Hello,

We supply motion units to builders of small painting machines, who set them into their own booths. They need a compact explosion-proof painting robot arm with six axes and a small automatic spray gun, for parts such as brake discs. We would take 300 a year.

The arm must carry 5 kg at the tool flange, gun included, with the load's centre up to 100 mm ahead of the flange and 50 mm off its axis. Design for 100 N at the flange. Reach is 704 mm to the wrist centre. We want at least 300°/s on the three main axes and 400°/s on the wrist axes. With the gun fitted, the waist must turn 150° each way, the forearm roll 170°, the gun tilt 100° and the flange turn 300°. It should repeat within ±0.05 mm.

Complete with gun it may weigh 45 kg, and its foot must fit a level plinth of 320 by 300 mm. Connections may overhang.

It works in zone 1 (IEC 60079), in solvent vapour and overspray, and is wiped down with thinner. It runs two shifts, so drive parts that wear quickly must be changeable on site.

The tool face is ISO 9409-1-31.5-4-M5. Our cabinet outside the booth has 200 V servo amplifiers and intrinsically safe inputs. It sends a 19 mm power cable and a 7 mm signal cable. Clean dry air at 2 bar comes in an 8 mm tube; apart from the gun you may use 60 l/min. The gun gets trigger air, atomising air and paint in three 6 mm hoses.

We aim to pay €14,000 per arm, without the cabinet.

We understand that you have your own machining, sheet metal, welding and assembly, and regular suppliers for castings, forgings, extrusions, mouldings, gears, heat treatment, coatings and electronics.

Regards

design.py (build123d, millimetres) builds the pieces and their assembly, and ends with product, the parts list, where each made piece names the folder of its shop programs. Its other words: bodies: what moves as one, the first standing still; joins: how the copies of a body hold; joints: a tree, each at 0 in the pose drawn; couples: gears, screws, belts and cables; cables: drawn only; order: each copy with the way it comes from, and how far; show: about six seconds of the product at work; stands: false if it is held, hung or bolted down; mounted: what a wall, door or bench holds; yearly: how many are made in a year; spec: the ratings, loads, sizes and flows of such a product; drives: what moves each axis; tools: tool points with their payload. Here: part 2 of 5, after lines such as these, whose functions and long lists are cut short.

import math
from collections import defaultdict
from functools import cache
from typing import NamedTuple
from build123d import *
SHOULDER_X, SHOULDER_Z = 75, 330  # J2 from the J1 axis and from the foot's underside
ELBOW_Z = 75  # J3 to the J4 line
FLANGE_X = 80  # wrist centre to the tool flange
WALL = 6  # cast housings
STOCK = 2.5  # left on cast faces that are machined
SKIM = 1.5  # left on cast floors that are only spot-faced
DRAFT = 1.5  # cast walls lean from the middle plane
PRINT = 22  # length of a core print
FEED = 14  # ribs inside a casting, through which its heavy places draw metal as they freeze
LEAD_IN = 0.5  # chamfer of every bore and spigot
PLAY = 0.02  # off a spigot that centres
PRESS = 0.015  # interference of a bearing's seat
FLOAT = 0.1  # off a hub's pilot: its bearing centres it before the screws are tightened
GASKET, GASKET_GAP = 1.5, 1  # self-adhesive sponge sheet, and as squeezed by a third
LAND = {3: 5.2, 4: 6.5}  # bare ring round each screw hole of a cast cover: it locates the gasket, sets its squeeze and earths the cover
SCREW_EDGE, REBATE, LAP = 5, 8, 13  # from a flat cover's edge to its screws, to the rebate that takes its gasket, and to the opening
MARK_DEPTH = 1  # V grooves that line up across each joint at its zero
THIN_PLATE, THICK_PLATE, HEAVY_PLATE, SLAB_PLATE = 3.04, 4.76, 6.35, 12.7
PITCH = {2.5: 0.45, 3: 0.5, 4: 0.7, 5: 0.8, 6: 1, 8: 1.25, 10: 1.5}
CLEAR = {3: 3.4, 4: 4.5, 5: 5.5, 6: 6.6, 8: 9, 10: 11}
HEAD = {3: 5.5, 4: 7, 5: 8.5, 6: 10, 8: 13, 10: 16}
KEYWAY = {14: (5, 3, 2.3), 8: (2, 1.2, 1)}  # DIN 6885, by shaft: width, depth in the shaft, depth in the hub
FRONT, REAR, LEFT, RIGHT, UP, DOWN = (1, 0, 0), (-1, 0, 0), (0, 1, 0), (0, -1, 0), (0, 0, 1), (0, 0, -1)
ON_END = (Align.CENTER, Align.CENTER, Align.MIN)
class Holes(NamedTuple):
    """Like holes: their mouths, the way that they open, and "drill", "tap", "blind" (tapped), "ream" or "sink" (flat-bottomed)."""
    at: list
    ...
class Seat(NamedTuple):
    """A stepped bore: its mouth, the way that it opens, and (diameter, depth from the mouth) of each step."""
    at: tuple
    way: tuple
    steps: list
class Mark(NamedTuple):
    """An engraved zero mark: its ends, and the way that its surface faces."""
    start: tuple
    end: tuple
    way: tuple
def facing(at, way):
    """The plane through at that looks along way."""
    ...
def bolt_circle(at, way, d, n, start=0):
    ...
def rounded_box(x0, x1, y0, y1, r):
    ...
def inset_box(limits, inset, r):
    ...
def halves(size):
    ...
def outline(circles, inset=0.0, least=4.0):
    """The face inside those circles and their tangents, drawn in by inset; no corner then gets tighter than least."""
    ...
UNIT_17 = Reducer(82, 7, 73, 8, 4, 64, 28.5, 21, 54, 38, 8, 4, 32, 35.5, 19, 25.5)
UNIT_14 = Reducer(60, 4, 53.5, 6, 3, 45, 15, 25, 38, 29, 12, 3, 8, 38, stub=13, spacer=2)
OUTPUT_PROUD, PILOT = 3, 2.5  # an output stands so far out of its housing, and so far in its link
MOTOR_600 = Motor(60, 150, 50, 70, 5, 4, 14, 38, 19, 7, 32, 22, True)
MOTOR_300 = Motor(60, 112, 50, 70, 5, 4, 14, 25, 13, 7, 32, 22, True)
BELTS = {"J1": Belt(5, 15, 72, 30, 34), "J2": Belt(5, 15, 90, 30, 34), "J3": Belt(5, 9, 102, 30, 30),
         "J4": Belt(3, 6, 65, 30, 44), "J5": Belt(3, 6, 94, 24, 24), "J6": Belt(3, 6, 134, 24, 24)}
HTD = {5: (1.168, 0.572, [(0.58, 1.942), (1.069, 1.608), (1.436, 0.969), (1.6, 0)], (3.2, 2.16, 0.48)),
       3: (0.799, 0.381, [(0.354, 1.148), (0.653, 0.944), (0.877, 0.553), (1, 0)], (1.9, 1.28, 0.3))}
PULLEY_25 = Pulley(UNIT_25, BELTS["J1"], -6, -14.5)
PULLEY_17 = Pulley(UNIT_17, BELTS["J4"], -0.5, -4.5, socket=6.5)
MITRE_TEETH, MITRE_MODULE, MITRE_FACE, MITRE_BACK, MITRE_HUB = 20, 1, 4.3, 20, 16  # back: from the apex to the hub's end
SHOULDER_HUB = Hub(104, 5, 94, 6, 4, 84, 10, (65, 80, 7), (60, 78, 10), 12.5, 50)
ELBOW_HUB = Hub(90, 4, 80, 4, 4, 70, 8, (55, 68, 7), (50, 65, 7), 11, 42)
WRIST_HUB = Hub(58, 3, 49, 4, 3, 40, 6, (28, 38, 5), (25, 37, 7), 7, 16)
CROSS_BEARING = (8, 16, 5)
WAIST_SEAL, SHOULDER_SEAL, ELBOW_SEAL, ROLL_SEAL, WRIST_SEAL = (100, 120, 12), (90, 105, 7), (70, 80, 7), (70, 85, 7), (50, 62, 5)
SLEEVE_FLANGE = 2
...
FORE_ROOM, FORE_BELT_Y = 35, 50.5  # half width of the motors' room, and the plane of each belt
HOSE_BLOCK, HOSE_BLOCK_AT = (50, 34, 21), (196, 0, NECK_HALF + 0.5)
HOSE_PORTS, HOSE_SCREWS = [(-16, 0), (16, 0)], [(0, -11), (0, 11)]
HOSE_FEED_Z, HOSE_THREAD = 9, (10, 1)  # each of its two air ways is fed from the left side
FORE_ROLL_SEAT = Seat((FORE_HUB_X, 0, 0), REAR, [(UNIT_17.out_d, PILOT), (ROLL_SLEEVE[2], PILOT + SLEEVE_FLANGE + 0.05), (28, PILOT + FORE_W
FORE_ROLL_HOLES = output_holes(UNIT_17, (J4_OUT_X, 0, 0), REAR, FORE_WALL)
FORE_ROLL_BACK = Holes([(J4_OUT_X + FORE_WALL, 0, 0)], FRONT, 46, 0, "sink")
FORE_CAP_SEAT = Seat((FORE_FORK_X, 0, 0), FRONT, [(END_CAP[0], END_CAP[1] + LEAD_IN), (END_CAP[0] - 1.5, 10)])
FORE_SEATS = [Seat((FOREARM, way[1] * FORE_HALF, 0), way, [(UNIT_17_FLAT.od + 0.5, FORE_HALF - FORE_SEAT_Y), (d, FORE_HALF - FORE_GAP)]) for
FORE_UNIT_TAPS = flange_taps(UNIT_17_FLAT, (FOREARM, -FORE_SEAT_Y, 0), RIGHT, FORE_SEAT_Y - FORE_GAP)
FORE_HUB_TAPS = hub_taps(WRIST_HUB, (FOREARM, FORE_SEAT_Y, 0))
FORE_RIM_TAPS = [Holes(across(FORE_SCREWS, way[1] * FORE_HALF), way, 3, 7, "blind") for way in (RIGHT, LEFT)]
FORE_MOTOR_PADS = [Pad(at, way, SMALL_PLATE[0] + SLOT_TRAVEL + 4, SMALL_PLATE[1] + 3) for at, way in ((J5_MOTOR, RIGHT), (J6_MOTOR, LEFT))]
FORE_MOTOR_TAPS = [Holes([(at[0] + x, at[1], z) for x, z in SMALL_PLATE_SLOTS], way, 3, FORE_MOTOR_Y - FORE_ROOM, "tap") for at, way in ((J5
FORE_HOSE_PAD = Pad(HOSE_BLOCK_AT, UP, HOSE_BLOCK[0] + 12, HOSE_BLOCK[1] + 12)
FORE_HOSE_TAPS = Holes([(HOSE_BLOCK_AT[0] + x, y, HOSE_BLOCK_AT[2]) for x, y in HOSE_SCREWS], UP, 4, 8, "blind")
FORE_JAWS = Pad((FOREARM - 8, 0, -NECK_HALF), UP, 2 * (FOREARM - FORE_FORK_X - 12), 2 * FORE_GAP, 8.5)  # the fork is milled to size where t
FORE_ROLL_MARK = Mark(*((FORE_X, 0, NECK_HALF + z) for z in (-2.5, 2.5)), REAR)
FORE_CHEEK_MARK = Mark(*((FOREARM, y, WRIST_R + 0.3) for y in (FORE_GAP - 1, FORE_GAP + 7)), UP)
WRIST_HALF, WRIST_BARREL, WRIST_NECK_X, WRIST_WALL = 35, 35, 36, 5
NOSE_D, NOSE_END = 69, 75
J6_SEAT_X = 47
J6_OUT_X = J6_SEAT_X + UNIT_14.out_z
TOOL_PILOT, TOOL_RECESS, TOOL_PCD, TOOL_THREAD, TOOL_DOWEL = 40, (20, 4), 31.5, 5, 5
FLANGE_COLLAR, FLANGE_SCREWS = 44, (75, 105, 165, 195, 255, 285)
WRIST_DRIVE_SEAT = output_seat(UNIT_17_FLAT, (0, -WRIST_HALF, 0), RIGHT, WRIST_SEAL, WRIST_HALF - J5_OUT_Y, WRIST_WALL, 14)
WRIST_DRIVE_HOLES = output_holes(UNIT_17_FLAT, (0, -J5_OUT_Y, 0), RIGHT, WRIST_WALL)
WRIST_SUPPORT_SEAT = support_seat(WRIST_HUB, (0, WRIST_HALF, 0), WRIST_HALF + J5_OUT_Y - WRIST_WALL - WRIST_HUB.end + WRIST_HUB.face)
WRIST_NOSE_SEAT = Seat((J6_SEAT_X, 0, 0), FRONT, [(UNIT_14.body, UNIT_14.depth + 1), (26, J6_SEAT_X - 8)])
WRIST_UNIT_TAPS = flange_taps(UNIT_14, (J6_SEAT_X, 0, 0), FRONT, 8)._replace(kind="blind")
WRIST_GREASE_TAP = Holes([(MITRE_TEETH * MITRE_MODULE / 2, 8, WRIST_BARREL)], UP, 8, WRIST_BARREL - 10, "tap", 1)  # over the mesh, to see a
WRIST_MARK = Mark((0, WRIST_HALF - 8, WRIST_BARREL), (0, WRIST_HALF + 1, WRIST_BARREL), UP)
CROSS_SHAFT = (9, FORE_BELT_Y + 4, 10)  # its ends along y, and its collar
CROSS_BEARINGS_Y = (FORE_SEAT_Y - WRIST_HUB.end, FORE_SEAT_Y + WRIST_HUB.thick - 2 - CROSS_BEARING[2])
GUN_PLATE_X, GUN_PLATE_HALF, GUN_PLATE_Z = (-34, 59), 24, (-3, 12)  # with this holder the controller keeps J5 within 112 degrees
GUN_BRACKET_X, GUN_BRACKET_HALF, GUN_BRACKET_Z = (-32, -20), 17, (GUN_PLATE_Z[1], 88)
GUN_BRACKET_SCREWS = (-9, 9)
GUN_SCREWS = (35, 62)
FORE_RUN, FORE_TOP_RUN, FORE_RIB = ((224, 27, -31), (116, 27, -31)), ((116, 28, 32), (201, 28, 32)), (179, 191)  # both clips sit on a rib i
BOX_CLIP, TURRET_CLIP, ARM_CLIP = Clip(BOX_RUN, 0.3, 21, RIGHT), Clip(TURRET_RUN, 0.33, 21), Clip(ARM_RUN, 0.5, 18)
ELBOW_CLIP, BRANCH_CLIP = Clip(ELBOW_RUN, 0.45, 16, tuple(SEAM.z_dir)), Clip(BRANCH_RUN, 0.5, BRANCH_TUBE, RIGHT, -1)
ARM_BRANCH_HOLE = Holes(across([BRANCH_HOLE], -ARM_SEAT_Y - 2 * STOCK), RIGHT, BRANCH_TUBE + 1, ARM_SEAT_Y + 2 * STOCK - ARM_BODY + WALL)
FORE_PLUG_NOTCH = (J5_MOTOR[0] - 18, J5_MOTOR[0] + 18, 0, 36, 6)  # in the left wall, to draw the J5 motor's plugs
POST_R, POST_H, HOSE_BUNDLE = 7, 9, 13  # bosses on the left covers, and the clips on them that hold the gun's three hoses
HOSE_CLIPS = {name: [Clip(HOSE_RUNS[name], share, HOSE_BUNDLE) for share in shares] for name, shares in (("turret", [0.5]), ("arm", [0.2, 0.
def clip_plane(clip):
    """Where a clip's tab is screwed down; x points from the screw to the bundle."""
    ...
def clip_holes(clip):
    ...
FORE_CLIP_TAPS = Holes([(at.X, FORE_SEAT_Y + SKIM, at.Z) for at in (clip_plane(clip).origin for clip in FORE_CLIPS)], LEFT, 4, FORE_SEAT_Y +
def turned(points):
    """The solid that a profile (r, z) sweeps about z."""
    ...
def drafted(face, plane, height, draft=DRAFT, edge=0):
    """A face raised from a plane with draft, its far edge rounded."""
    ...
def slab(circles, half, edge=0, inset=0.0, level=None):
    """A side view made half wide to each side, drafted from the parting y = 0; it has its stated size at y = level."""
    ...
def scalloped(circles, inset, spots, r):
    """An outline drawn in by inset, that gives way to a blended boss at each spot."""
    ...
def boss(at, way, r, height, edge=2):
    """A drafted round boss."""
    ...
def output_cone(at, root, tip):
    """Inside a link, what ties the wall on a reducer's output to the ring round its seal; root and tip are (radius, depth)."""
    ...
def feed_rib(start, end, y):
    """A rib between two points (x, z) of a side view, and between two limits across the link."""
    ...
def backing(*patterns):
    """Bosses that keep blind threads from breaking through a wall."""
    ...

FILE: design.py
def cast_spigot(at, way, d, length):
    """A spigot that lies in the parting, with its stock, and with draft on its end."""
    r, (x, _, z) = d / 2 + STOCK, Vector(at) + Vector(way) * (d - SKIM)
    with BuildPart() as spigot:
        with Locations(facing(at, way).offset(-2 * STOCK)):
            Cylinder(r, length + 2 * STOCK, align=ON_END)
        add(slab(rounded_box(x - d, x + d, z - d, z + d, 4), r + 1), mode=Mode.INTERSECT)
    return spigot.part


def side_pockets(cover, rim_y, floor_y):
    """Core of the pockets behind both covers of a link, with screw bosses in their walls and a print on each."""
    mouth = scalloped(cover.rim, WALL, cover.screws, cover.thread + 1.3)
    with BuildPart() as core:
        add(drafted(mouth, Plane.XZ.offset(-rim_y - STOCK), rim_y + STOCK - floor_y - SKIM, edge=2.5).mirror(Plane.XZ))
        add(drafted(mouth, Plane.XZ.offset(rim_y + STOCK), PRINT, 3))
        mirror(about=Plane.XZ)
    return core.part


def clip_boss(clip, floor_y):
    x, y, z = clip_plane(clip).origin
    return boss((x, math.copysign(floor_y, y), z), clip.way, 7, abs(y) + SKIM - floor_y, 0)


def cored(seat, outside=PRINT, inside=STOCK + 2):
    """Core of a stepped bore: less its stock, running on into the room, and with a print outside."""
    steps = [(d / 2 - STOCK, depth - STOCK) for d, depth in seat.steps[:-1]] + [(seat.steps[-1][0] / 2 - STOCK, seat.steps[-1][1] + inside)]
    points, top = [(0, outside), (steps[0][0] - (1.5 if abs(seat.way[1]) > 0.5 else 0), outside), (steps[0][0], STOCK + 1)], None
    for r, depth in steps:
        if top is not None:
            points.append((r, -top))
        points.append((r, -depth))
        top = depth
    return facing(seat.at, seat.way).location * turned(points + [(0, -top)])


def bore(*seats):
    """Bores each seat, with a lead-in at every step."""
    cuts = []
    for seat in seats:
        points = [(0, STOCK + 1), (seat.steps[0][0] / 2 + LEAD_IN, STOCK + 1)]
        for k, (d, depth) in enumerate(seat.steps):
            lead = min(LEAD_IN, (seat.steps[k - 1][0] - d) / 2 - 0.2) if k else LEAD_IN
            top = depth + (STOCK if k == len(seat.steps) - 1 and seat not in BLIND_SEATS else 0)
            points += [(d / 2 + lead, -(seat.steps[k - 1][1] if k else 0)), (d / 2, -(seat.steps[k - 1][1] if k else 0) - lead), (d / 2, -top)]
        cuts.append(facing(seat.at, seat.way).location * turned(points + [(0, -top)]))
    add(cuts, mode=Mode.SUBTRACT)


def drill(*patterns):
    """Drills, taps, reams or sinks each pattern. Threads stand at their major diameter."""
    cuts = []
    for holes in patterns:
        r, depth = holes.d / 2, holes.depth
        if holes.kind in ("blind", "ream"):
            pitch = holes.pitch or PITCH.get(holes.d)
            core, floor = (r - pitch / 2, depth + 3 * pitch) if holes.kind == "blind" else (r - 0.1, depth + 0.6)
            points = [(r, 0), (r, -depth), (core, -depth), (core, -floor), (0, -floor - core * math.tan(math.radians(20)))]
        elif holes.kind == "sink":
            points = [(r, 2 * STOCK), (r, -depth), (0, -depth)]
        else:
            points = [(r, 0), (r, -depth - STOCK), (0, -depth - STOCK)]
        tool = turned([(0, points[0][1]), *points])
        cuts += [facing(at, holes.way).location * tool for at in holes.at]
    add(cuts, mode=Mode.SUBTRACT)


def mill_flat(*pads, above=2 * STOCK):
    for pad in pads:
        face = outline(rounded_box(-pad.length / 2, pad.length / 2, -pad.width / 2, pad.width / 2, pad.corner))
        extrude(facing(pad.at, pad.way) * face, amount=above, mode=Mode.SUBTRACT)


def engrave(*marks):
    for mark in marks:
        run, r = Vector(mark.end) - Vector(mark.start), 2 * MARK_DEPTH + 0.02
        plane = Plane(mark.start, x_dir=run, z_dir=-Vector(mark.way)).offset(-MARK_DEPTH)
        add(drafted(outline([(0, 0, r), (run.length, 0, r)]), plane, 2 * MARK_DEPTH, 45), mode=Mode.SUBTRACT)


def slid(plate, travel):
    """The seat of a motor plate that slides along x."""
    middle = sum(x for x, _, _ in plate) / len(plate)
    return [(x + math.copysign(travel / 2, x - middle), y, r + PLATE_ROOM) for x, y, r in plate]


def face_off(at, way):
    split(bisect_by=facing(at, way), keep=Keep.BOTTOM)


BLIND_SEATS = [WRIST_SUPPORT_SEAT, WRIST_NOSE_SEAT]


# ================================================================ castings: each is a skin less its cores, parted at y = 0
@cache
def box_skin():
    with BuildPart() as skin:
        add(slab(rounded_box(*BOX_X, -BOX_H - 10, 10, 9), BOX_HALF, 4))
        add(slab(rounded_box(BOX_X[0] + 6, BOX_X[1] - 6, -BOX_H - 10, BOX_FOOT - BOX_H, 5), BOX_FOOT_HALF, 3))
        add(slab(rounded_box(BOX_NOSE_X - 12, BOX_X[0] + 20, BOX_NOSE_Z, 12, 6), BOX_NOSE_HALF, 0))
        add(slab(rounded_box(BOX_NOSE_X - 1.5, BOX_X[1] + 20, -BOX_H - 2, 1.5, 1), BOX_FOOT_HALF + 2, level=BOX_HALF), mode=Mode.INTERSECT)
    return skin.part


@cache
def box_cores():
    with BuildPart() as core:
        add(slab(rounded_box(*BOX_X, -BOX_H, WALL - BOX_TOP - 2, 14), BOX_HALF - BOX_SIDE, 5, WALL))
        add([boss((x, y * 1.02, 0), DOWN, 14, 31, 4) for x, y in FOOT_BOLTS] + backing(*BOX_PANEL_TAPS, BOX_BRACKET_TAPS), mode=Mode.SUBTRACT)
        add(feed_rib(*((PANEL_MIDDLE[0] + x, FEED / 2 - BOX_H - 3) for x in halves(FEED)), halves(2 * BOX_HALF)), mode=Mode.SUBTRACT)  # across the floor, from the gate to both anchor flanges
        add(feed_rib((HOSE_BRACKET_SCREWS[0][0], -BOX_TOP), HOSE_BRACKET_SCREWS[1], (BOX_HALF - FEED - 1, BOX_HALF)), mode=Mode.SUBTRACT)  # from the roof to the hose bracket's screws
        add([feed_rib((x, z - 2), (x, FEED / 2 - BOX_H), sorted((s * (BOX_HALF - FEED + 1), s * BOX_HALF))) for x, z in PANEL_SCREWS[::2] for s in (-1, 1)], mode=Mode.SUBTRACT)  # from the floor to the panels' lower screws
        add(slab(inset_box(PANEL_X + PANEL_Z, LAP, 10), BOX_HALF + PRINT, level=BOX_HALF))
        add(drafted(outline(rounded_box(*FLOOR_WINDOW)), Plane.XY.offset(-BOX_TOP - 5), BOX_TOP + 5 + PRINT, 0))
        add([drafted(outline([(x, y, 7), (x + 8, 70, 7), (x - 8, 70, 7)]), Plane.XY.offset(-BOX_TOP - 2), BOX_TOP + 2 + PRINT, 0) for x, y in CHASSIS_SCREWS], mode=Mode.SUBTRACT)
        add(slab(rounded_box(BOX_NOSE_X - PRINT, BOX_X[0] + 25, REAR_Z[0] + LAP, REAR_Z[1] - LAP, 9), BOX_NOSE_HALF - LAP, 7, level=0))
        add([boss(Vector(EARTH_PORT) + Vector(REAR) * SKIM, FRONT, 12, 16), boss((*VENT_AT, VALVE_Z + 4), DOWN, VALVE_NECK[0] / 2 + 0.5, 4 + STOCK, 0)], mode=Mode.SUBTRACT)
    return [core.part]


def make_connection_box():
    with BuildPart() as box:
        add(box_skin())
        add(box_cores(), mode=Mode.SUBTRACT)
        face_off((0, 0, 0), UP)
        face_off((0, 0, -BOX_H), DOWN)
        face_off((BOX_NOSE_X, 0, 0), REAR)
        mill_flat(BOX_GASKET_PAD, *BOX_PANEL_PADS, *BOX_PANEL_REBATES, BOX_BRACKET_PAD, BOX_REAR_REBATE)
        mill_flat(BOX_VALVE_PAD, above=BOX_VALVE_PAD.at[0] - BOX_NOSE_X)
        drill(BOX_FOOT_TAPS, BOX_DOWEL_HOLES, BOX_VENT_HOLE, BOX_CHASSIS_TAPS, BOX_REAR_TAPS, BOX_ANCHOR_HOLES, *BOX_PANEL_TAPS)
        drill(BOX_BRACKET_TAPS, BOX_EARTH_SEAT, BOX_EARTH_TAP, BOX_EYE_SEATS, BOX_EYE_TAPS)
    return box.part


def tail_plan(inset):
    """The base from above: drum, blends and tail."""
    y = TAIL_HALF + TAIL_BLEND
    x = -math.sqrt((DRUM_R + TAIL_BLEND - 0.3) ** 2 - y * y)
    return outline([(0, 0, DRUM_R - 0.5), (x, y, -TAIL_BLEND), (TAIL_X - 15, TAIL_HALF - 10, 10), (TAIL_X - 15, 10 - TAIL_HALF, 10), (x, -y, -TAIL_BLEND)], inset)


@cache
def base_skin():
    with BuildPart() as skin:
        extrude(tail_plan(0), amount=TAIL_H + 5)
        add(slab(rounded_box(TAIL_X - 1.5, DRUM_R + 10, -10, TAIL_H, 2), DRUM_R + 2, level=TAIL_HALF), mode=Mode.INTERSECT)
        Cylinder(DRUM_R, DRUM_H + 10, align=ON_END)
        add(slab(rounded_box(*FOOT_X, -12, FOOT_H, 6), FOOT_HALF, 2))
        add(slab(rounded_box(-200, 200, -1.5, DRUM_H + 1.5, 2), FOOT_HALF + 2), mode=Mode.INTERSECT)
    return skin.part


@cache
def base_cores():
    ledge = BASE_MOTOR_PAD.at[2]
    with BuildPart() as core:
        extrude(tail_plan(WALL), amount=TAIL_H)
        add(slab(rounded_box(FLOOR_WINDOW[0], DRUM_R + 10, 0, TAIL_H - WALL, 5), DRUM_R, level=TAIL_HALF), mode=Mode.INTERSECT)
        add(drafted(Face(Wire.make_circle(DRUM_R - WALL)), Plane.XY, DRUM_H - WALL, 0, 5))
        split(bisect_by=Plane.XY.offset(FOOT_H - 3))
        add(turned([(0, J1_SEAT_Z - J1_DECK), (58, J1_SEAT_Z - J1_DECK), (62, J1_SEAT_Z - 6), (62, 138), (66, 146), (66, DRUM_H - WALL - 3), (69, DRUM_H - WALL), (69, DRUM_H), (0, DRUM_H)]), mode=Mode.SUBTRACT)
        add([drafted(outline(rounded_box(J1_MOTOR[0] - 22, J1_MOTOR[0] + 22, *sorted((s * 32, s * 75)), 6)), Plane.XY.offset(ledge - SKIM), 9 + SKIM, 0, 2) for s in (-1, 1)], mode=Mode.SUBTRACT)
        pad = rounded_box(TAIL_X, STOP_X + STOP_BLOCK[0] / 2 + WALL, *halves(2 * (EARTH_AT[1][1] + FEED / 2 + 2)), 10)  # under the stop and the bonding screws; the rear frame feeds it
        add(drafted(outline(pad), facing((0, 0, TAIL_H), DOWN), STOP_SUNK + WALL, 3, 3), mode=Mode.SUBTRACT)
        add(backing(BASE_EARTH_TAP, BASE_STOP_TAPS), mode=Mode.SUBTRACT)
        add(drafted(outline(rounded_box(*FLOOR_WINDOW)), Plane.XY.offset(-PRINT), PRINT + FOOT_H + 5, 0))
        add(slab(rounded_box(TAIL_X - PRINT, FLOOR_WINDOW[0] + 9, TAIL_PLATE_Z[0] + LAP, TAIL_PLATE_Z[1] - LAP, 8), TAIL_HALF - LAP, 6, level=0))
        add(cored(BASE_SEAT))
    return [core.part]


def make_base():
    with BuildPart() as base:
        add(base_skin())
        add(base_cores(), mode=Mode.SUBTRACT)
        face_off((0, 0, 0), DOWN)
        face_off((0, 0, DRUM_H), UP)
        with Locations((TAIL_X, 0, TAIL_PLATE_Z[0] - 1)):  # seat of the rear cover
            Box(20, 2 * FOOT_HALF, TAIL_H, align=(Align.MAX, Align.CENTER, Align.MIN), mode=Mode.SUBTRACT)
        bore(BASE_SEAT)
        mill_flat(*BASE_RELIEFS, BASE_STOP_PAD, above=STOP_SUNK + STOCK)
        mill_flat(BASE_MOTOR_PAD, BASE_TAIL_REBATE)
        extrude(DOWEL_SLOT_FLOOR * outline(DOWEL_SLOT), amount=BASE_DOWEL_HOLE.depth, mode=Mode.SUBTRACT)
        engrave(BASE_MARK)
        drill(BASE_UNIT_TAPS, BASE_BOLT_SEATS, BASE_BOLT_HOLES, BASE_DOWEL_HOLE, BASE_MOTOR_TAPS, BASE_TAIL_TAPS, BASE_STOP_TAPS, BASE_EARTH_SEAT, BASE_EARTH_TAP)
    return base.part


def turret_drum(inset, low, high, edge):
    slope = (TURRET_R[0] - TURRET_R[1]) / (SADDLE_Z - TURRET_Z)
    return drafted(Face(Wire.make_circle(TURRET_R[0] - inset - slope * (low - TURRET_Z))), Plane.XY.offset(low), high - low, math.degrees(math.atan(slope)), edge)


def stop_ear():
    """It holds the J1 stop's pin, and its nose meets the J2 stop bar"""
    width, height, nose = STOP_EAR
    return slab(rounded_box(70, STOP_R + width / 2, TURRET_Z - 2 * nose, TURRET_Z + height, nose), width / 2, 2)


@cache
def turret_skin():
    with BuildPart() as skin:
        add(turret_drum(0, TURRET_Z - 6, SADDLE_Z + STOCK + 1, 9))
        add(stop_ear())
        add(slab(rounded_box(-120, 140, TURRET_Z - 1, 300, 2), TURRET_R[0] + 2), mode=Mode.INTERSECT)
        add(cast_spigot((0, 0, TURRET_HUB_Z), UP, WAIST_SEAL[0], 28))
        add(slab(TURRET_SIDE, TURRET_HALF + STOCK, level=TURRET_HALF))
    return skin.part


@cache
def turret_cores():
    top, floor, rear = SADDLE_Z - WALL, TURRET_Z + WALL, [(-50, 239, 14), (-54, 199, 9)]
    reach = MOTOR_600.frame / 2 + MOTOR_ROOM
    motor = inset_box((J2_MOTOR[0] - J2_TRAVEL / 2, J2_MOTOR[0] + J2_TRAVEL / 2, J2_MOTOR_Z, J2_MOTOR_Z), -reach, MOTOR_600.thread + MOTOR_ROOM)
    with BuildPart() as room:
        add(turret_drum(WALL, floor + 3, top + 9, 0))
        add(slab([(-90, floor - 5, 8), (84, floor - 5, 8), (69, 193, 8), (29, top - 11, 9), (-90, top - 10, 8)], TURRET_GAP - 2, 5), mode=Mode.INTERSECT)
        add(turret_drum(WALL - 0.6, floor, 184, 4))
        add(slab([rear[1], (45, 203, 13), (54, 212, 9), (31, top - 10, 9), rear[0]], TURRET_GAP, 5))
        add(slab([*rear, (-30, J2_MOTOR_Z, 9)], TURRET_SEAT_Y + 2 * SKIM, level=TURRET_GAP))  # behind the motor the wall runs on evenly through both cheeks
        add(turned([(0, J1_OUT_Z + TURRET_FLOOR + SKIM), (38, J1_OUT_Z + TURRET_FLOOR + SKIM), (42, J1_OUT_Z + TURRET_FLOOR + 5), (46, floor + 1), (0, floor + 1)]))
        add(cored(TURRET_WAIST_SEAT))
        add(side_pockets(TURRET_COVER, TURRET_HALF, TURRET_SEAT_Y) - clip_boss(TURRET_CLIP, TURRET_SEAT_Y))
        add(slab(motor, TURRET_SEAT_Y + 8, level=TURRET_SEAT_Y))
        add(drafted(outline(rounded_box(-10, 54, 195, 232, 14)), Plane.XZ.offset(-TURRET_SEAT_Y - 8), 30))  # the harness's window
        add(drafted(outline(inset_box(LID_X + LID_Y, LAP, 14)), Plane.XY.offset(top - 5), 25, 0))
        add([cored(seat, 2) for seat in TURRET_SEATS])
        add(slab(TURRET_FORK, TURRET_GAP, 5) - stop_ear())
        add(backing(TURRET_LID_TAPS, TURRET_MOTOR_TAPS), mode=Mode.SUBTRACT)
    return [room.part]


def make_turret():
    with BuildPart() as turret:
        add(turret_skin())
        add(turret_cores(), mode=Mode.SUBTRACT)
        for way in (RIGHT, LEFT):
            face_off((0, way[1] * TURRET_HALF, 0), way)
        face_off((0, 0, TURRET_HUB_Z), DOWN)
        add(journal((0, 0, TURRET_HUB_Z), DOWN, WAIST_SEAL[0], TURRET_Z - TURRET_HUB_Z, 2 * STOP_R + 40), mode=Mode.SUBTRACT)
        bore(TURRET_WAIST_SEAT, *TURRET_SEATS)
        mill_flat(TURRET_LID_PAD, TURRET_LID_REBATE)
        extrude(facing(J2_MOTOR, RIGHT) * outline(slid(J2_PLATE, J2_TRAVEL)), amount=TURRET_HALF - TURRET_SEAT_Y, mode=Mode.SUBTRACT)
        drill(TURRET_WAIST_BACK, TURRET_WAIST_HOLES, TURRET_STOP_HOLE, TURRET_UNIT_TAPS, TURRET_HUB_TAPS, TURRET_MOTOR_TAPS, TURRET_LID_TAPS, *TURRET_RIM_TAPS)
        drill(*TURRET_RING_HOLES, *clip_holes(TURRET_CLIP))
        engrave(TURRET_WAIST_MARK, TURRET_CHEEK_MARK)
    return turret.part


def journal(at, way, d, length, clear):
    """What is milled away round a spigot of diameter d that ends at at, out to the diameter clear."""
    return facing(at, way).location * turned([(d / 2 - LEAD_IN, 1), (d / 2 - LEAD_IN, 0), (d / 2, -LEAD_IN), (d / 2, -length), (clear / 2, -length), (clear / 2, 1)])


@cache
def arm_skin():
    with BuildPart() as skin:
        add(slab(ARM_ROOT, ARM_BODY, 2.5, level=ARM_HALF))
        add(slab(ARM_SIDE, ARM_HALF + STOCK, level=ARM_HALF))
    return skin.part


def big_plate():
    length, width, ear = BIG_PLATE
    return [(sx * x, sy * y, 6) for sx, sy, (x, y) in ((-1, -1, (ear / 2 - 6, width / 2 - 6)), (1, -1, (ear / 2 - 6, width / 2 - 6)), (1, -1, (length / 2 - 8, 24)), (1, 1, (length / 2 - 8, 24)),
                                                       (1, 1, (ear / 2 - 6, width / 2 - 6)), (-1, 1, (ear / 2 - 6, width / 2 - 6)), (-1, 1, (length / 2 - 8, 24)), (-1, -1, (length / 2 - 8, 24)))]

@cache
def arm_cores():
    top, reach = FORK_Z - WALL - 1, MOTOR_300.frame / 2 + MOTOR_ROOM
    motor = inset_box((0, 0, *J3_SLIDE), -reach, 18)
    recess = [(RECESS_X + 10, RECESS_Z[1], 10), (ARM_R[0] + 10, RECESS_Z[0], 10), (ARM_R[0] + 10, FORK_Z, 10), (RECESS_X + 10, FORK_Z, 10)]
    with BuildPart() as room:
        add(slab([(0, 0, ARM_R[0]), on_flank(1, top - 10, 16), (-16, top - 10, 16), on_flank(-1, top - 16, 16)], ARM_BODY - WALL, 5, WALL, ARM_HALF))
        add(slab([(-42, 101, 9), (-20, 103, 16), (23, 108, 16), (40, 113, 9), (40, top - 10, 9), (-16, top - 10, 9), (-41, top - 16, 9)], ARM_GAP, 5))
        add(slab(recess, ARM_GAP + 1, inset=-WALL, level=0), mode=Mode.SUBTRACT)
        add([boss((0, -ARM_BODY, 0), LEFT, ARM_R[0] - 1, 14.5, 4), output_cone((0, -ARM_BODY, 0), (55, 13.5), (41, ARM_BODY - J2_OUT_Y + ARM_WALL + SKIM)),
             boss((0, ARM_BODY, 0), RIGHT, 47, ARM_SUPPORT_SEAT.steps[-1][1], 4)], mode=Mode.SUBTRACT)
        add(feed_rib((0, -50), (0, -ARM_R[0]), halves(2 * ARM_BODY)), mode=Mode.SUBTRACT)  # from the gate to both rings
        add([cored(ARM_DRIVE_SEAT), cored(ARM_SUPPORT_SEAT)])
        add(side_pockets(ARM_COVER, ARM_HALF, ARM_SEAT_Y) - [clip_boss(clip, ARM_SEAT_Y) for clip in (ARM_CLIP, BRANCH_CLIP)])
        add(slab(motor, ARM_SEAT_Y + 8, level=ARM_SEAT_Y))
        add(drafted(outline(rounded_box(-50, 0, 96, 146, 10)), Plane.XZ.offset(-ARM_SEAT_Y - 8), 30))  # the harness's window
        add([cored(seat, 2) for seat in ARM_SEATS])
        add([slab(ARM_FORK, ARM_GAP, 6), slab(recess, RECESS_HALF, 3, level=0)])
    return [room.part]


def make_upper_arm():
    with BuildPart() as arm:
        add(arm_skin())
        add(arm_cores(), mode=Mode.SUBTRACT)
        for way in (RIGHT, LEFT):
            face_off((0, way[1] * ARM_HALF, 0), way)
        bore(ARM_DRIVE_SEAT, ARM_SUPPORT_SEAT, *ARM_SEATS)
        extrude(Plane(J3_MOTOR, x_dir=UP, z_dir=RIGHT) * outline(slid(big_plate(), SLOT_TRAVEL)), amount=ARM_HALF - ARM_SEAT_Y, mode=Mode.SUBTRACT)
        mill_flat(ARM_FLANGE_PAD, above=ARM_HALF + ARM_FLANGE_PAD.at[1])
        mill_flat(ARM_BAR_PAD, above=ARM_R[0] - STOP_BAR_AT[0])
        drill(ARM_DRIVE_BACK, ARM_DRIVE_HOLES, ARM_UNIT_TAPS, ARM_HUB_TAPS, ARM_MOTOR_TAPS, ARM_BAR_TAPS, *ARM_RIM_TAPS)
        drill(ARM_BRANCH_HOLE, *clip_holes(ARM_CLIP), *clip_holes(BRANCH_CLIP))
        engrave(ARM_ROOT_MARK, ARM_CHEEK_MARK)
    return arm.part


def below_seam(offset, front):
    """A side view that ends offset above the cover's seam and at x = front."""
    ends = [SEAM.from_local_coords((x, 0, offset - 10)) for x in (170, -110)]
    return [(front - 10, -90, 10), (front - 10, ends[0].Z + (front - 10 - ends[0].X) * math.tan(math.radians(SEAM_ANGLE)), 10), (ends[1].X, ends[1].Z, 10)]


def seam_plan():
    return rounded_box(*SEAM_X, -ELBOW_HALF, ELBOW_HALF, 9)


def seam_window():
    return rounded_box(SEAM_X[0] + 6, SEAM_X[1] - 6, -ELBOW_HALF, ELBOW_HALF, 9)


@cache
def elbow_skin():
    with BuildPart() as skin:
        add(slab(ELBOW_SIDE, ELBOW_HALF, ELBOW_EDGE))
        add(slab(below_seam(SKIM, ELBOW_FRONT + SKIM), ELBOW_HALF + 2), mode=Mode.INTERSECT)
    return skin.part


@cache
def elbow_cores():
    pad, (clip_x, clip_y, _) = ELBOW_MOTOR_PAD.at[0], SEAM.to_local_coords(clip_plane(ELBOW_CLIP).origin)
    with BuildPart() as room:
        add(slab(ELBOW_SIDE, ELBOW_HALF - WALL, 3, WALL - 0.5, ELBOW_HALF))
        add(slab(below_seam(-9, J4_SEAT_X - J4_DECK - 1), ELBOW_HALF), mode=Mode.INTERSECT)
        add(drafted(outline(seam_window(), WALL + 1), SEAM.offset(-11), 11 + SKIM + PRINT, 0))
        add([boss(SEAM.from_local_coords((x, y * 1.02, STOCK + 2)), -SEAM.z_dir, 7.5, 20, 3) for x, y in SEAM_SCREWS], mode=Mode.SUBTRACT)
        add(drafted(outline([(clip_x, clip_y, 7), (clip_x, ELBOW_HALF, 8)]), SEAM.offset(-12), 12 + STOCK + 2, 0), mode=Mode.SUBTRACT)  # lug of the harness's clip
        add([boss((0, -ELBOW_HALF, 0), LEFT, 46.5, 14, 3), output_cone((0, -ELBOW_HALF, 0), (45, 12), (35, ELBOW_HALF - J3_OUT_Y + ELBOW_WALL + SKIM)),
             boss((0, ELBOW_HALF, 0), RIGHT, 40, ELBOW_SUPPORT_SEAT.steps[-1][1], 4)], mode=Mode.SUBTRACT)
        add(feed_rib(*ELBOW_FEED, (-ELBOW_HALF, FEED - ELBOW_HALF - 1)), mode=Mode.SUBTRACT)
        add([drafted(outline(rounded_box(*sorted((s * 29, s * 62)), 60, 88, 5)), facing((pad - SKIM, 0, 0), FRONT), 8 + SKIM, 0, 2) for s in (-1, 1)], mode=Mode.SUBTRACT)
        add([cored(ELBOW_DRIVE_SEAT), cored(ELBOW_SUPPORT_SEAT), cored(ELBOW_ROLL_SEAT)])
        with Locations(facing((J4_SEAT_X - J4_DECK - 1, 0, ELBOW_Z), REAR)):  # room for the reducer's back
            Cylinder(UNIT_17.body / 2 + 1.5, 20, align=ON_END)
    return [room.part]


def make_elbow():
    with BuildPart() as elbow:
        add(elbow_skin())
        add(elbow_cores(), mode=Mode.SUBTRACT)
        split(bisect_by=SEAM, keep=Keep.BOTTOM)
        face_off((ELBOW_FRONT, 0, 0), FRONT)
        bore(ELBOW_DRIVE_SEAT, ELBOW_SUPPORT_SEAT, ELBOW_ROLL_SEAT)
        mill_flat(ELBOW_MOTOR_PAD, above=40)
        mill_flat(ELBOW_BUFFER_PAD)
        drill(ELBOW_DRIVE_BACK, ELBOW_DRIVE_HOLES, ELBOW_UNIT_TAPS, ELBOW_MOTOR_TAPS, ELBOW_SEAM_TAPS, ELBOW_BUFFER_TAP, clip_holes(ELBOW_CLIP)[1])
        engrave(ELBOW_SIDE_MARK, ELBOW_ROLL_MARK)
    return elbow.part


@cache
def forearm_skin():
    x, _, z = HOSE_BLOCK_AT
    with BuildPart() as skin:
        add(slab(FORE_SIDE, FORE_HALF + STOCK, level=FORE_HALF))
        add(slab(rounded_box(x - HOSE_BLOCK[0] / 2, x + HOSE_BLOCK[0] / 2, z - 10, z + STOCK, 2), HOSE_BLOCK[1] / 2))
        add(slab(rounded_box(FORE_X - SKIM, FORE_X + 12, 0.5 - NECK_HALF, NECK_HALF - 0.5, 4), FORE_HALF + STOCK - 0.5, level=FORE_HALF))
        add(cast_spigot((FORE_HUB_X, 0, 0), FRONT, ROLL_SEAL[0], 20))
    return skin.part


@cache
def forearm_cores():
    floor = J4_OUT_X + FORE_WALL + SKIM
    with BuildPart() as room:
        add(slab([(FORE_X + 14, -34, 8), (195, -33, 9), (FORE_FORK_X - 19, -30, 9), (FORE_FORK_X - 19, 30, 9), (195, 33, 9), (FORE_X + 14, 34, 8)], FORE_ROOM, 5))
        add(backing(FORE_HOSE_TAPS), mode=Mode.SUBTRACT)
        add(facing((floor, 0, 0), FRONT).location * turned([(0, 0), (25, 0), (28, 3), (31, 12), (0, 12)]))
        add(side_pockets(FORE_COVER, FORE_HALF, FORE_SEAT_Y))
        add(slab(rounded_box(FORE_X + 14, FORE_FORK_X - 11, -22.5, 22.5, 6), FORE_SEAT_Y + 6, level=FORE_SEAT_Y))
        add(drafted(outline(rounded_box(*FORE_PLUG_NOTCH)), Plane.XZ.offset(-FORE_SEAT_Y - 6), 18, 0))
        add(block(FORE_RIB, (FORE_ROOM, FORE_SEAT_Y + SKIM), halves(50)), mode=Mode.SUBTRACT)
        add([cored(FORE_ROLL_SEAT), cored(FORE_CAP_SEAT, 6), *(cored(seat, 2) for seat in FORE_SEATS)])
        add(slab(FORE_FORK, FORE_GAP - SKIM, 4))
    return [room.part]


def make_forearm():
    with BuildPart() as forearm:
        add(forearm_skin())
        add(forearm_cores(), mode=Mode.SUBTRACT)
        for way in (RIGHT, LEFT):
            face_off((0, way[1] * FORE_HALF, 0), way)
        face_off((FORE_HUB_X, 0, 0), REAR)
        add(journal((FORE_HUB_X, 0, 0), REAR, ROLL_SEAL[0], FORE_X - FORE_HUB_X, 150), mode=Mode.SUBTRACT)
        bore(FORE_ROLL_SEAT, FORE_CAP_SEAT, *FORE_SEATS)
        mill_flat(FORE_HOSE_PAD, *FORE_MOTOR_PADS)
        mill_flat(FORE_JAWS, above=2 * NECK_HALF)
        engrave(FORE_ROLL_MARK, FORE_CHEEK_MARK)
        drill(FORE_ROLL_BACK, FORE_ROLL_HOLES, FORE_UNIT_TAPS, FORE_HUB_TAPS, FORE_HOSE_TAPS, FORE_CLIP_TAPS, *FORE_RIM_TAPS, *FORE_MOTOR_TAPS)
    return forearm.part


# ================================================================ cast covers, parted at the rim
def cover_holes(screws, thread, lug, gap, hand=1):
    """Spot faces and clearance holes of a cover."""
    return [Holes([(x, hand * y, lug) for x, y in screws], UP, HEAD[thread] + 1.5, 0, "sink"), Holes([(x, hand * y, lug) for x, y in screws], UP, CLEAR[thread], lug + gap)]


def notches(rim, screws, r, floor, height):
    """The scallop in a cover's side over each screw: a cone that runs out to the nearest edge."""
    edge, cuts = outline(rim).outer_wire(), []
    for spot in screws:
        way = (edge.closest_points(Vector(*spot))[0] - Vector(*spot)).normalized()
        flare = r + height * math.tan(math.radians(3))
        cuts.append(drafted(outline([(spot[0], -spot[1], flare), (spot[0] + 14 * way.X, -spot[1] - 14 * way.Y, flare + 3)]), facing((0, 0, floor + height), DOWN), height, 3))
    return cuts


def hose_posts(name):
    """Where a left cover has its bosses for the hose clips."""
    return [(at.X, at.Z) for at in (clip_plane(clip).origin for clip in HOSE_CLIPS[name])]


def post_holes(cover, posts):
    tops = [(x, -y, cover.height + POST_H) for x, y in posts]
    return [Holes(tops, UP, 20, 0, "sink"), Holes(tops, UP, 4, 7, "blind")] if posts else []


def cover_print(mouth, stock):
    return drafted(mouth.mirror(Plane.XZ), facing((0, 0, -stock), DOWN), PRINT / 2, 5)


def face_with_lands(screws, thread, gap, hand=1):
    """Faces a cover's rim, and leaves a land round each screw."""
    face_off((0, 0, 0), DOWN)
    with Locations(*((x, hand * y, -gap) for x, y in screws)):
        Cylinder(LAND[thread] / 2, gap, align=ON_END)


def cover_casting(cover, posts=()):
    """Skin and core of a side cover, as for the right hand."""
    stock = cover.gap + SKIM
    with BuildPart() as skin:
        add(drafted(outline(cover.rim, -stock * math.tan(math.radians(cover.draft))), Plane.XY.offset(-stock), cover.height + stock, cover.draft, cover.edge))
        add(notches(cover.rim, cover.screws, cover.notch, cover.lug + SKIM, cover.height), mode=Mode.SUBTRACT)
        for x, y in posts:
            add(boss((x, y, cover.height), UP, POST_R, POST_H + SKIM, 0))
    mouth = scalloped(cover.rim, cover.wall + 0.5, cover.screws, cover.notch + cover.wall)
    with BuildPart() as core:
        add([drafted(mouth, Plane.XY.offset(-stock), cover.height + stock - cover.wall, 5, 2), cover_print(mouth, stock)])
    return skin.part, core.part


def side_cover(cover, hand, posts=()):
    skin, core = cover_casting(cover, posts)
    with BuildPart() as shell:
        add(skin)
        add(core, mode=Mode.SUBTRACT)
        if hand < 0:
            mirror(about=Plane.XZ, mode=Mode.REPLACE)
        face_with_lands(cover.screws, cover.thread, cover.gap, hand)
        drill(*cover_holes(cover.screws, cover.thread, cover.lug, cover.gap, hand), *post_holes(cover, posts))
    return shell.part


def make_right_turret_cover():
    return side_cover(TURRET_COVER, 1)


def make_left_turret_cover():
    return side_cover(TURRET_COVER, -1, hose_posts("turret"))


def make_right_arm_cover():
    return side_cover(ARM_COVER, 1)


def make_left_arm_cover():
    return side_cover(ARM_COVER, -1, hose_posts("arm"))


def make_right_forearm_cover():
    return side_cover(FORE_COVER, 1)


def make_left_forearm_cover():
    return side_cover(FORE_COVER, -1, hose_posts("forearm"))


def hood(inset, edge):
    """The wedge over the elbow, in the seam's frame: its side view across the full width, drafted, with round shoulders."""
    side = [(p.X, p.Z, r) for p, r in ((SEAM.to_local_coords(Vector(x, 0, z)), r) for x, z, r in HOOD_SIDE)]
    with BuildPart() as wedge:
        extrude(Plane.XZ * outline(side, inset), amount=ELBOW_HALF + 5, both=True)
        lean = math.tan(math.radians(HOOD_DRAFT))
        with BuildSketch(Plane.YZ):
            Polygon(*[(s * (ELBOW_HALF - inset - lean * z), z) for s, z in ((-1, -60), (1, -60), (1, 90), (-1, 90))], align=None)
        extrude(amount=250, both=True, mode=Mode.INTERSECT)
        fillet([e for face in wedge.faces() if abs(face.normal_at().Y) > 0.9 for e in face.edges()], edge)
    return wedge.part


@cache
def elbow_cover_casting():
    """Its skin and its core."""
    with BuildPart() as core:
        add(hood(HOOD_WALL, 3))
        add(drafted(scalloped(seam_window(), HOOD_WALL + 0.5, SEAM_SCREWS, 5.5 + HOOD_WALL), Plane.XY.offset(-STOCK), 70, 2), mode=Mode.INTERSECT)
        extrude(core.faces().sort_by(Axis.Z)[0], amount=PRINT / 2)
    with BuildPart() as skin:
        add(hood(0, 6))
        add(drafted(outline(seam_plan(), -0.4), Plane.XY.offset(-STOCK), 70, HOOD_DRAFT - 1), mode=Mode.INTERSECT)
        add(notches(seam_plan(), SEAM_SCREWS, 5.5, HOOD_LUG + SKIM, 60), mode=Mode.SUBTRACT)
    return skin.part, core.part


def make_elbow_cover():
    skin, core = elbow_cover_casting()
    with BuildPart() as shell:
        add(skin)
        add(core, mode=Mode.SUBTRACT)
        face_with_lands(SEAM_SCREWS, 4, GASKET_GAP)
        drill(*cover_holes(SEAM_SCREWS, 4, HOOD_LUG, GASKET_GAP))
    return shell.part


# ================================================================ milled pieces
def make_wrist_body():
    with BuildPart() as wrist:
        with BuildSketch(Plane.XZ):
            Circle(WRIST_BARREL)
            Rectangle(J6_SEAT_X, 2 * WRIST_BARREL, align=(Align.MIN, Align.CENTER))
        extrude(amount=WRIST_HALF, both=True)
        add(journal((J6_SEAT_X, 0, 0), FRONT, NOSE_D, J6_SEAT_X - WRIST_NECK_X, 110), mode=Mode.SUBTRACT)
        bore(WRIST_DRIVE_SEAT, WRIST_SUPPORT_SEAT, WRIST_NOSE_SEAT)
        drill(WRIST_DRIVE_HOLES, WRIST_UNIT_TAPS, WRIST_GREASE_TAP)
        engrave(WRIST_MARK)
    return wrist.part


def block(x, y, z, corner=0):
    """A milled block between the given limits, with round upright edges."""
    with BuildPart() as solid:
        with Locations((sum(x) / 2, sum(y) / 2, z[0])):
            Box(x[1] - x[0], y[1] - y[0], z[1] - z[0], align=ON_END)
        if corner:
            fillet(solid.edges().filter_by(Axis.Z), corner)
    return solid.part


STOP_HOLES = Holes([(0, y, STOP_BLOCK[2]) for y in STOP_SCREWS], UP, CLEAR[6], STOP_BLOCK[2])
HOSE_TOP_HOLES = [Holes([(*p, HOSE_BLOCK[2]) for p in HOSE_SCREWS], UP, 8, 7, "sink"), Holes([(*p, HOSE_BLOCK[2]) for p in HOSE_SCREWS], UP, CLEAR[4], HOSE_BLOCK[2]),
                  Holes([(*p, HOSE_BLOCK[2]) for p in HOSE_PORTS], UP, HOSE_THREAD[0], 12, "blind", HOSE_THREAD[1])]
HOSE_FEEDS = [(x, HOSE_BLOCK[1] / 2, HOSE_FEED_Z) for x, _ in HOSE_PORTS]
HOSE_SIDE_HOLES = [Holes(HOSE_FEEDS, LEFT, HOSE_THREAD[0], 8, "blind", HOSE_THREAD[1]), Holes(HOSE_FEEDS, LEFT, 5, HOSE_BLOCK[1] / 2, "sink")]
TOOL_SCREWS = bolt_circle((0, 0, 0), UP, TOOL_PCD, 4, 45)
GUN_PLATE_SEAT = Seat((0, 0, GUN_PLATE_Z[0]), DOWN, [(TOOL_PILOT, -GUN_PLATE_Z[0])])
BRACKET_SPOTS = [(sum(GUN_BRACKET_X) / 2, y) for y in GUN_BRACKET_SCREWS]
GUN_PLATE_TOP_HOLES = [Holes([(*p, GUN_PLATE_Z[0]) for p in BRACKET_SPOTS], DOWN, 9.5, 6, "sink"), Holes([(*p, GUN_PLATE_Z[0]) for p in BRACKET_SPOTS], DOWN, CLEAR[5], GUN_PLATE_Z[1] - GUN_PLATE_Z[0]),
                       Holes([(TOOL_PCD / 2, 0, 0)], DOWN, TOOL_DOWEL, 6, "ream")]
GUN_PLATE_LOW_HOLES = [Holes([(x, y, GUN_PLATE_Z[1]) for x, y, _ in TOOL_SCREWS], UP, 9.5, 6, "sink"), Holes([(x, y, GUN_PLATE_Z[1]) for x, y, _ in TOOL_SCREWS], UP, CLEAR[5], GUN_PLATE_Z[1])]
BRACKET_TAPS = Holes([(*p, GUN_BRACKET_Z[0]) for p in BRACKET_SPOTS], DOWN, 5, 13, "blind")
BRACKET_HOLES = [Holes([(GUN_BRACKET_X[0], 0, z) for z in GUN_SCREWS], REAR, 9.5, 6, "sink"), Holes([(GUN_BRACKET_X[0], 0, z) for z in GUN_SCREWS], REAR, CLEAR[5], GUN_BRACKET_X[1] - GUN_BRACKET_X[0])]
BLIND_SEATS += [GUN_PLATE_SEAT]
BLOCK_CORNER, GUN_PLATE_CORNER = 2, 8


def make_stop_block():
    (length, width, foot), (blade, top, root) = STOP_BLOCK, STOP_BLADE
    with BuildPart() as stop:
        add(block(halves(length), halves(width), (0, top), STOP_CORNER))
        with BuildSketch(Plane.YZ):
            add(outline(rounded_box(blade / 2, width, foot, 2 * top, root)))
            mirror(about=Plane.YZ)
        extrude(amount=length, both=True, mode=Mode.SUBTRACT)
        drill(STOP_HOLES)
    return stop.part


def make_hose_block():
    with BuildPart() as manifold:
        add(block(halves(HOSE_BLOCK[0]), halves(HOSE_BLOCK[1]), (0, HOSE_BLOCK[2]), BLOCK_CORNER))
        drill(*HOSE_TOP_HOLES, *HOSE_SIDE_HOLES)
    return manifold.part


def make_gun_plate():
    with BuildPart() as plate:
        add(block(GUN_PLATE_X, (-GUN_PLATE_HALF, GUN_PLATE_HALF), GUN_PLATE_Z, GUN_PLATE_CORNER))
        bore(GUN_PLATE_SEAT)
        drill(*GUN_PLATE_TOP_HOLES, *GUN_PLATE_LOW_HOLES)
    return plate.part


def make_gun_bracket():
    with BuildPart() as bracket:
        add(block(GUN_BRACKET_X, (-GUN_BRACKET_HALF, GUN_BRACKET_HALF), GUN_BRACKET_Z))
        fillet(bracket.edges().filter_by(Axis.X).group_by(Axis.Z)[-1], GUN_PLATE_CORNER)
        drill(BRACKET_TAPS, *BRACKET_HOLES)
    return bracket.part


# ================================================================ turned pieces
def lathe_profile(outside, inside=()):
    """Profile (r, z) from steps (diameter, z from, z to) in rising z, outside and inside; every proud edge has a lead-in."""
    points = [p for d, low, high in outside for p in ((d / 2, low), (d / 2, high))]
    points += [p for d, low, high in inside[::-1] for p in ((d / 2, high), (d / 2, low))] or [(0, outside[-1][2]), (0, outside[0][1])]
    profile = []
    for a, p, b in zip(points[-1:] + points, points, points[1:] + points[:1]):
        a, p, b = Vector(*a), Vector(*p), Vector(*b)
        lead = min(LEAD_IN, 0.3 * (a - p).length, 0.3 * (b - p).length)
        proud = p.X > 0 and (p - a).cross(b - p).Z > 0 and lead > 0.1
        profile += [(round(q.X, 3), round(q.Y, 3)) for q in ([p + (a - p).normalized() * lead, p + (b - p).normalized() * lead] if proud else [p])]
    return profile


def hub_profile(hub):
    step = LEAD_IN - hub.shoulder  # clear of the inner ring: the reducer's bearing alone locates the link along its axis
    outside = [(hub.bearing[0] - PLAY, -hub.end, step), (hub.seal[0], step, -hub.pilot_length), (hub.pilot - FLOAT, -hub.pilot_length, 0), (hub.flange, 0, hub.thick)]
    if hub is WRIST_HUB:  # the cross shaft slides in with its bearings, up to a lip
        return lathe_profile(outside, [(hub.bore + PLAY, -hub.end, hub.thick - 2), (hub.bore - 2.5, hub.thick - 2, hub.thick)])
    return lathe_profile(outside, [(hub.bore, -hub.end, hub.thick)])


def hub_holes(hub):
    return Holes(bolt_circle((0, 0, hub.thick), UP, hub.pcd, hub.screws, 180 / hub.screws), UP, CLEAR[hub.thread], hub.thick)


def turned_and_drilled(profile, *holes):
    with BuildPart() as piece:
        add(turned(profile))
        drill(*holes)
    return piece.part


def make_shoulder_hub():
    return turned_and_drilled(hub_profile(SHOULDER_HUB), hub_holes(SHOULDER_HUB))


def make_elbow_hub():
    return turned_and_drilled(hub_profile(ELBOW_HUB), hub_holes(ELBOW_HUB))


def make_wrist_hub():
    return turned_and_drilled(hub_profile(WRIST_HUB), hub_holes(WRIST_HUB))


def sleeve_profile(bore, outside, flange, length):
    return lathe_profile([(outside, -length, 0), (flange - FLOAT, 0, SLEEVE_FLANGE)], [(bore, -length, SLEEVE_FLANGE)])


def make_waist_sleeve():
    return turned(sleeve_profile(*WAIST_SLEEVE))


def make_roll_sleeve():
    return turned(sleeve_profile(*ROLL_SLEEVE))


def tooth_tips(pitch, teeth):
    """Radius over a pulley's teeth."""
    return teeth * pitch / (2 * math.pi) - HTD[pitch][1]


def groove_circle(pitch, teeth):
    """Radius on which the round grooves lie."""
    d, depth, _ = HTD[pitch][3]
    return tooth_tips(pitch, teeth) - depth + d / 2


def toothed(pitch, teeth):
    """A pulley's section: round grooves, which run into the tips with a radius."""
    d, _, tip = HTD[pitch][3]
    with BuildSketch() as face:
        Circle(tooth_tips(pitch, teeth))
        with PolarLocations(groove_circle(pitch, teeth), teeth):
            Circle(d / 2, mode=Mode.SUBTRACT)
        fillet(face.vertices(), tip)
    return face.face()


def pulley_top(pulley):
    """Where the teeth end against the flange."""
    return pulley.belt_z + pulley.belt.width / 2 + 0.8


def pulley_profile(pulley, stock=0):
    unit, tips, top = pulley.unit, 2 * tooth_tips(pulley.belt.pitch, pulley.belt.large), pulley_top(pulley)
    inside = [(unit.in_pcd + 6.5, pulley.low, -pulley.web)] if pulley.low < -pulley.web - 1 else []
    inside += [(unit.bore + 0.5, inside[0][2] if inside else pulley.low, 0), (unit.in_d, 0, pulley.socket)]
    return lathe_profile([(tips + 2 * stock, pulley.low, top), (tips + 6.4, top, pulley.socket)], inside)


def pulley_holes(pulley):
    return Holes(bolt_circle((0, 0, 0), UP, pulley.unit.in_pcd, 6), UP, CLEAR[3], pulley.web)


def input_pulley(pulley):
    belt = pulley.belt
    with BuildPart() as wheel:
        add(turned(pulley_profile(pulley)))
        with BuildSketch(Plane.XY.offset(pulley.low)):
            Circle(tooth_tips(belt.pitch, belt.large) + 1)
            add(toothed(belt.pitch, belt.large), mode=Mode.SUBTRACT)
        extrude(amount=pulley_top(pulley) - pulley.low, mode=Mode.SUBTRACT)
        drill(pulley_holes(pulley))
    return wheel.part


def make_large_input_pulley():
    return input_pulley(PULLEY_25)


def make_roll_input_pulley():
    return input_pulley(PULLEY_17)


NOSE_LENGTH = NOSE_END - J6_SEAT_X - UNIT_14.flange
NOSE_PROFILE = lathe_profile([(NOSE_D, 0.5 - UNIT_14.flange, NOSE_LENGTH)], [(UNIT_14.od + 0.1, 0.5 - UNIT_14.flange, 0), (UNIT_14.body + 0.5, 0, NOSE_LENGTH)])
NOSE_HOLES = [Holes(bolt_circle((0, 0, NOSE_LENGTH), UP, UNIT_14.pcd, UNIT_14.screws), UP, d, depth, kind) for d, depth, kind in ((6, 4, "sink"), (CLEAR[3], NOSE_LENGTH, "drill"))]
NOSE_NOTCH = [(r, 0, NOSE_HOLES[0].d / 2) for r in (UNIT_14.pcd / 2, NOSE_D / 2 + 2)]  # each screw's head lies open to the rim
NOSE_NOTCHES = [Plane((0, 0, z - NOSE_HOLES[0].depth), x_dir=(x, y, 0), z_dir=UP) for x, y, z in NOSE_HOLES[0].at]
NOSE_MARK = Mark((0, UNIT_14.body / 2 - 1, NOSE_LENGTH), (0, NOSE_D / 2 + 1, NOSE_LENGTH), UP)  # the flange's dowel hole lines up with it
FLANGE_BACK = J6_OUT_X - FLANGE_X
FLANGE_PROFILE = lathe_profile([(FLANGE_COLLAR, FLANGE_BACK - PILOT, -6), (TOOL_PILOT - PLAY, -6, 0)],
                               [(UNIT_14.out_d, FLANGE_BACK - PILOT, FLANGE_BACK), (12, FLANGE_BACK, -TOOL_RECESS[1]), (TOOL_RECESS[0], -TOOL_RECESS[1], 0)])
FLANGE_SPOTS = [tuple(Vector(UNIT_14.out_pcd / 2, 0).rotate(Axis.Z, a)) for a in FLANGE_SCREWS]

FLANGE_HOLES = [Holes(FLANGE_SPOTS, UP, 6, 3.3, "sink"), Holes(FLANGE_SPOTS, UP, CLEAR[3], -FLANGE_BACK), Holes(TOOL_SCREWS, UP, TOOL_THREAD, -FLANGE_BACK, "tap"),
                Holes([(TOOL_PCD / 2, 0, 0)], UP, TOOL_DOWEL, 5, "ream")]


def make_nose_ring():
    with BuildPart() as nose:
        add(turned_and_drilled(NOSE_PROFILE, *NOSE_HOLES))
        for floor in NOSE_NOTCHES:
            extrude(floor * outline(NOSE_NOTCH), amount=NOSE_HOLES[0].depth, mode=Mode.SUBTRACT)
        engrave(NOSE_MARK)
    return nose.part


def make_tool_flange():
    """Its face is ISO 9409-1-31.5-4-M5."""
    return turned_and_drilled(FLANGE_PROFILE, *FLANGE_HOLES)


CROSS_COLLAR = (CROSS_BEARINGS_Y[0] + CROSS_BEARING[2], CROSS_BEARINGS_Y[1])
CROSS_PROFILE = lathe_profile([(CROSS_BEARING[0] - PLAY, CROSS_SHAFT[0], CROSS_COLLAR[0]), (CROSS_SHAFT[2], *CROSS_COLLAR), (CROSS_BEARING[0] - PLAY, CROSS_COLLAR[1], CROSS_SHAFT[1])])
CROSS_KEYWAYS = [(MITRE_BACK, CROSS_SHAFT[0]), (CROSS_SHAFT[1] - BELTS["J6"].pulley_length, CROSS_SHAFT[1])]


def shaft_keyway(d, root, middle):
    """A round-ended keyway on the side x of a shaft, from z = root; it is open where its middle is the shaft's end."""
    width, depth, _ = KEYWAY[d]
    with BuildPart() as slot:
        with BuildSketch(Plane.YZ.offset(d / 2 - depth)):
            with Locations((0, middle)):
                SlotOverall(2 * abs(middle - root), width - PRESS, rotation=90)
        extrude(amount=depth + 1)
    return slot.part


def make_cross_shaft():
    with BuildPart() as shaft:
        add(turned(CROSS_PROFILE))
        for root, end in CROSS_KEYWAYS:
            add(shaft_keyway(CROSS_BEARING[0], root, end), mode=Mode.SUBTRACT)
    return shaft.part


POST_TOP = POST_COLLAR[1] + POST[1]
POST_PROFILE = lathe_profile([(POST_THREAD[0], -POST_THREAD[2], 0), (POST_COLLAR[0], 0, POST_COLLAR[1]), (POST[0], POST_COLLAR[1], POST_TOP)])


def make_buffer_post():
    with BuildPart() as post:
        add(turned(POST_PROFILE))
        add(ring(POST_NECK[0], POST_COLLAR[0], -POST_NECK[1], 0), mode=Mode.SUBTRACT)  # the thread's relief
        with BuildSketch(Plane.XY.offset(POST_TOP)):
            Circle(POST[0])
            RegularPolygon(POST_HEX[0] / 2, 6, major_radius=False, mode=Mode.SUBTRACT)
        extrude(amount=-POST_HEX[1], mode=Mode.SUBTRACT)
    return post.part


# ================================================================ flat pieces, cut by laser
class Sheet(NamedTuple):
    """A flat piece: its outline, its thickness, round holes (x, y, d), threads (x, y, d, pitch), slots (x, y, d, travel, angle) and windows."""
    rim: list
    thick: float
    holes: list = ()
    taps: list = ()
    slots: list = ()
    windows: list = ()


def sheet_face(sheet, taps=True):
    with BuildSketch() as face:
        add(outline(sheet.rim))
        for window in sheet.windows:
            add(window() if callable(window) else outline(window), mode=Mode.SUBTRACT)
        for x, y, d, *_ in [*sheet.holes, *(sheet.taps if taps else ())]:
            with Locations((x, y)):
                Circle(d / 2, mode=Mode.SUBTRACT)
        for x, y, d, travel, angle in sheet.slots:
            with Locations((x, y)):
                SlotCenterToCenter(travel, d, angle, mode=Mode.SUBTRACT)
    return face.face()


def flat(sheet):
    with BuildPart() as piece:
        extrude(sheet_face(sheet), amount=sheet.thick, dir=UP)
    return piece.part


def holes_for(spots, thread):
    return [(x, y, CLEAR[thread]) for x, y in spots]


def land_holes(spots, thread):
    return [(x, y, LAND[thread]) for x, y in spots]


def port_holes(spots, thread):
    return [(x, y, thread + PORT_PLAY) for x, y in spots]


def motor_spots(motor):
    return [p[:2] for p in bolt_circle((0, 0, 0), UP, motor.pcd, motor.screws, 45)]


def motor_plate(motor, rim, thick, slots, thread, angle=0, travel=SLOT_TRAVEL):
    return Sheet(rim, thick, [(0, 0, motor.pilot + 0.3)], [(*p, motor.thread, PITCH[motor.thread]) for p in motor_spots(motor)], [(*p, CLEAR[thread], travel, angle) for p in slots])


def cover_gasket(cover):
    return Sheet(cover.rim, cover.gap * GASKET / GASKET_GAP, land_holes(cover.screws, cover.thread), windows=[lambda: scalloped(cover.rim, WALL, cover.screws, cover.thread + 1.3)])


def rebate_gasket(limits, r):
    return Sheet(inset_box(limits, REBATE + 0.3, 7), GASKET, windows=[inset_box(limits, LAP, r)])


def crush_ring():
    """The outline of the J2 stop ring, in the turret's x and z: two lugs, the neck, and between its roots the ring."""
    outside, (neck, root) = RING[0] / 2, RING_NECK
    x, z, _ = on_flank(-1, RING_LEVER, -outside - (ARM_HALF - TURRET_GAP + SLAB_PLATE) * math.tan(math.radians(DRAFT)))
    spots = [Vector(x - back, z + aside).rotate(Axis.Z, -RING_ANGLE) + (SHOULDER_X, SHOULDER_Z) for back, aside in ((outside + 0.5, -neck / 2 - root), (0, 0), (outside + 0.5, neck / 2 + root))]
    return [(*p, RING_LUG) for p in RING_SCREWS] + [(round(p.X, 1), round(p.Y, 1), r) for p, r in zip(spots, (-root, outside, -root))]


BEND_LENGTH = math.pi / 2 * (1 + BEND_K) * CHASSIS_T
CHASSIS_TOP = -GASKET_GAP - CHASSIS_T
CHASSIS_BENDS = [((CHASSIS_REAR, GLANDS["power"][1], 0), REAR, 1), ((0, CHASSIS_TOP, 0), LEFT, -1)]  # in the flat: where each begins, the way to its flange's tip, and up or down


def chassis_blank():
    """The chassis in the flat, as seen from the right: its web, and a tab for each flange."""
    (x0, x1), (z0, z1), (y, z, _, _), r = CHASSIS_X, CHASSIS_Z, GLANDS["power"], 4
    socket = (CHASSIS_REAR - BEND_LENGTH - (CHASSIS_Y - CHASSIS_T - y), z)
    screws = [(u, CHASSIS_TOP + BEND_LENGTH + v - CHASSIS_Y - 2 * CHASSIS_T) for u, v in CHASSIS_SCREWS]
    low, _, _, high = tab = rounded_box(socket[0] - CHASSIS_FLANGE - 1, x0 + 36, z - CHASSIS_FLANGE, z + CHASSIS_FLANGE, r)
    _, _, front, rear = rounded_box(screws[0][0] - CHASSIS_EDGE, screws[1][0] + CHASSIS_EDGE, z1, screws[0][1] + CHASSIS_EDGE, r)
    web = rounded_box(x0, x1, z0, z1, r)
    hollow = [(tab[1][0] + 2 * r, z0 - r, -r), (front[0] + 2 * r, z1 + r, -r), (rear[0] - 2 * r, z1 + r, -r), (x0 - r / 2, z + CHASSIS_FLANGE + r / 2, -r / 2)]
    clip = clip_plane(BOX_CLIP).origin
    return Sheet([low, tab[1], hollow[0], web[1], web[2], hollow[1], front, rear, hollow[2], web[3], hollow[3], high], CHASSIS_T,
                 holes_for(screws, 4) + port_holes([socket], POWER_THREAD) + [(*p, STANDOFF[0]) for p in BOARD_SPOTS + PACK_SPOTS], [(clip.X, clip.Z, 4, PITCH[4])])


SWITCH_SPOTS = [(SWITCH_AT[0] + x, SWITCH_AT[1]) for x in SWITCH_SCREWS]
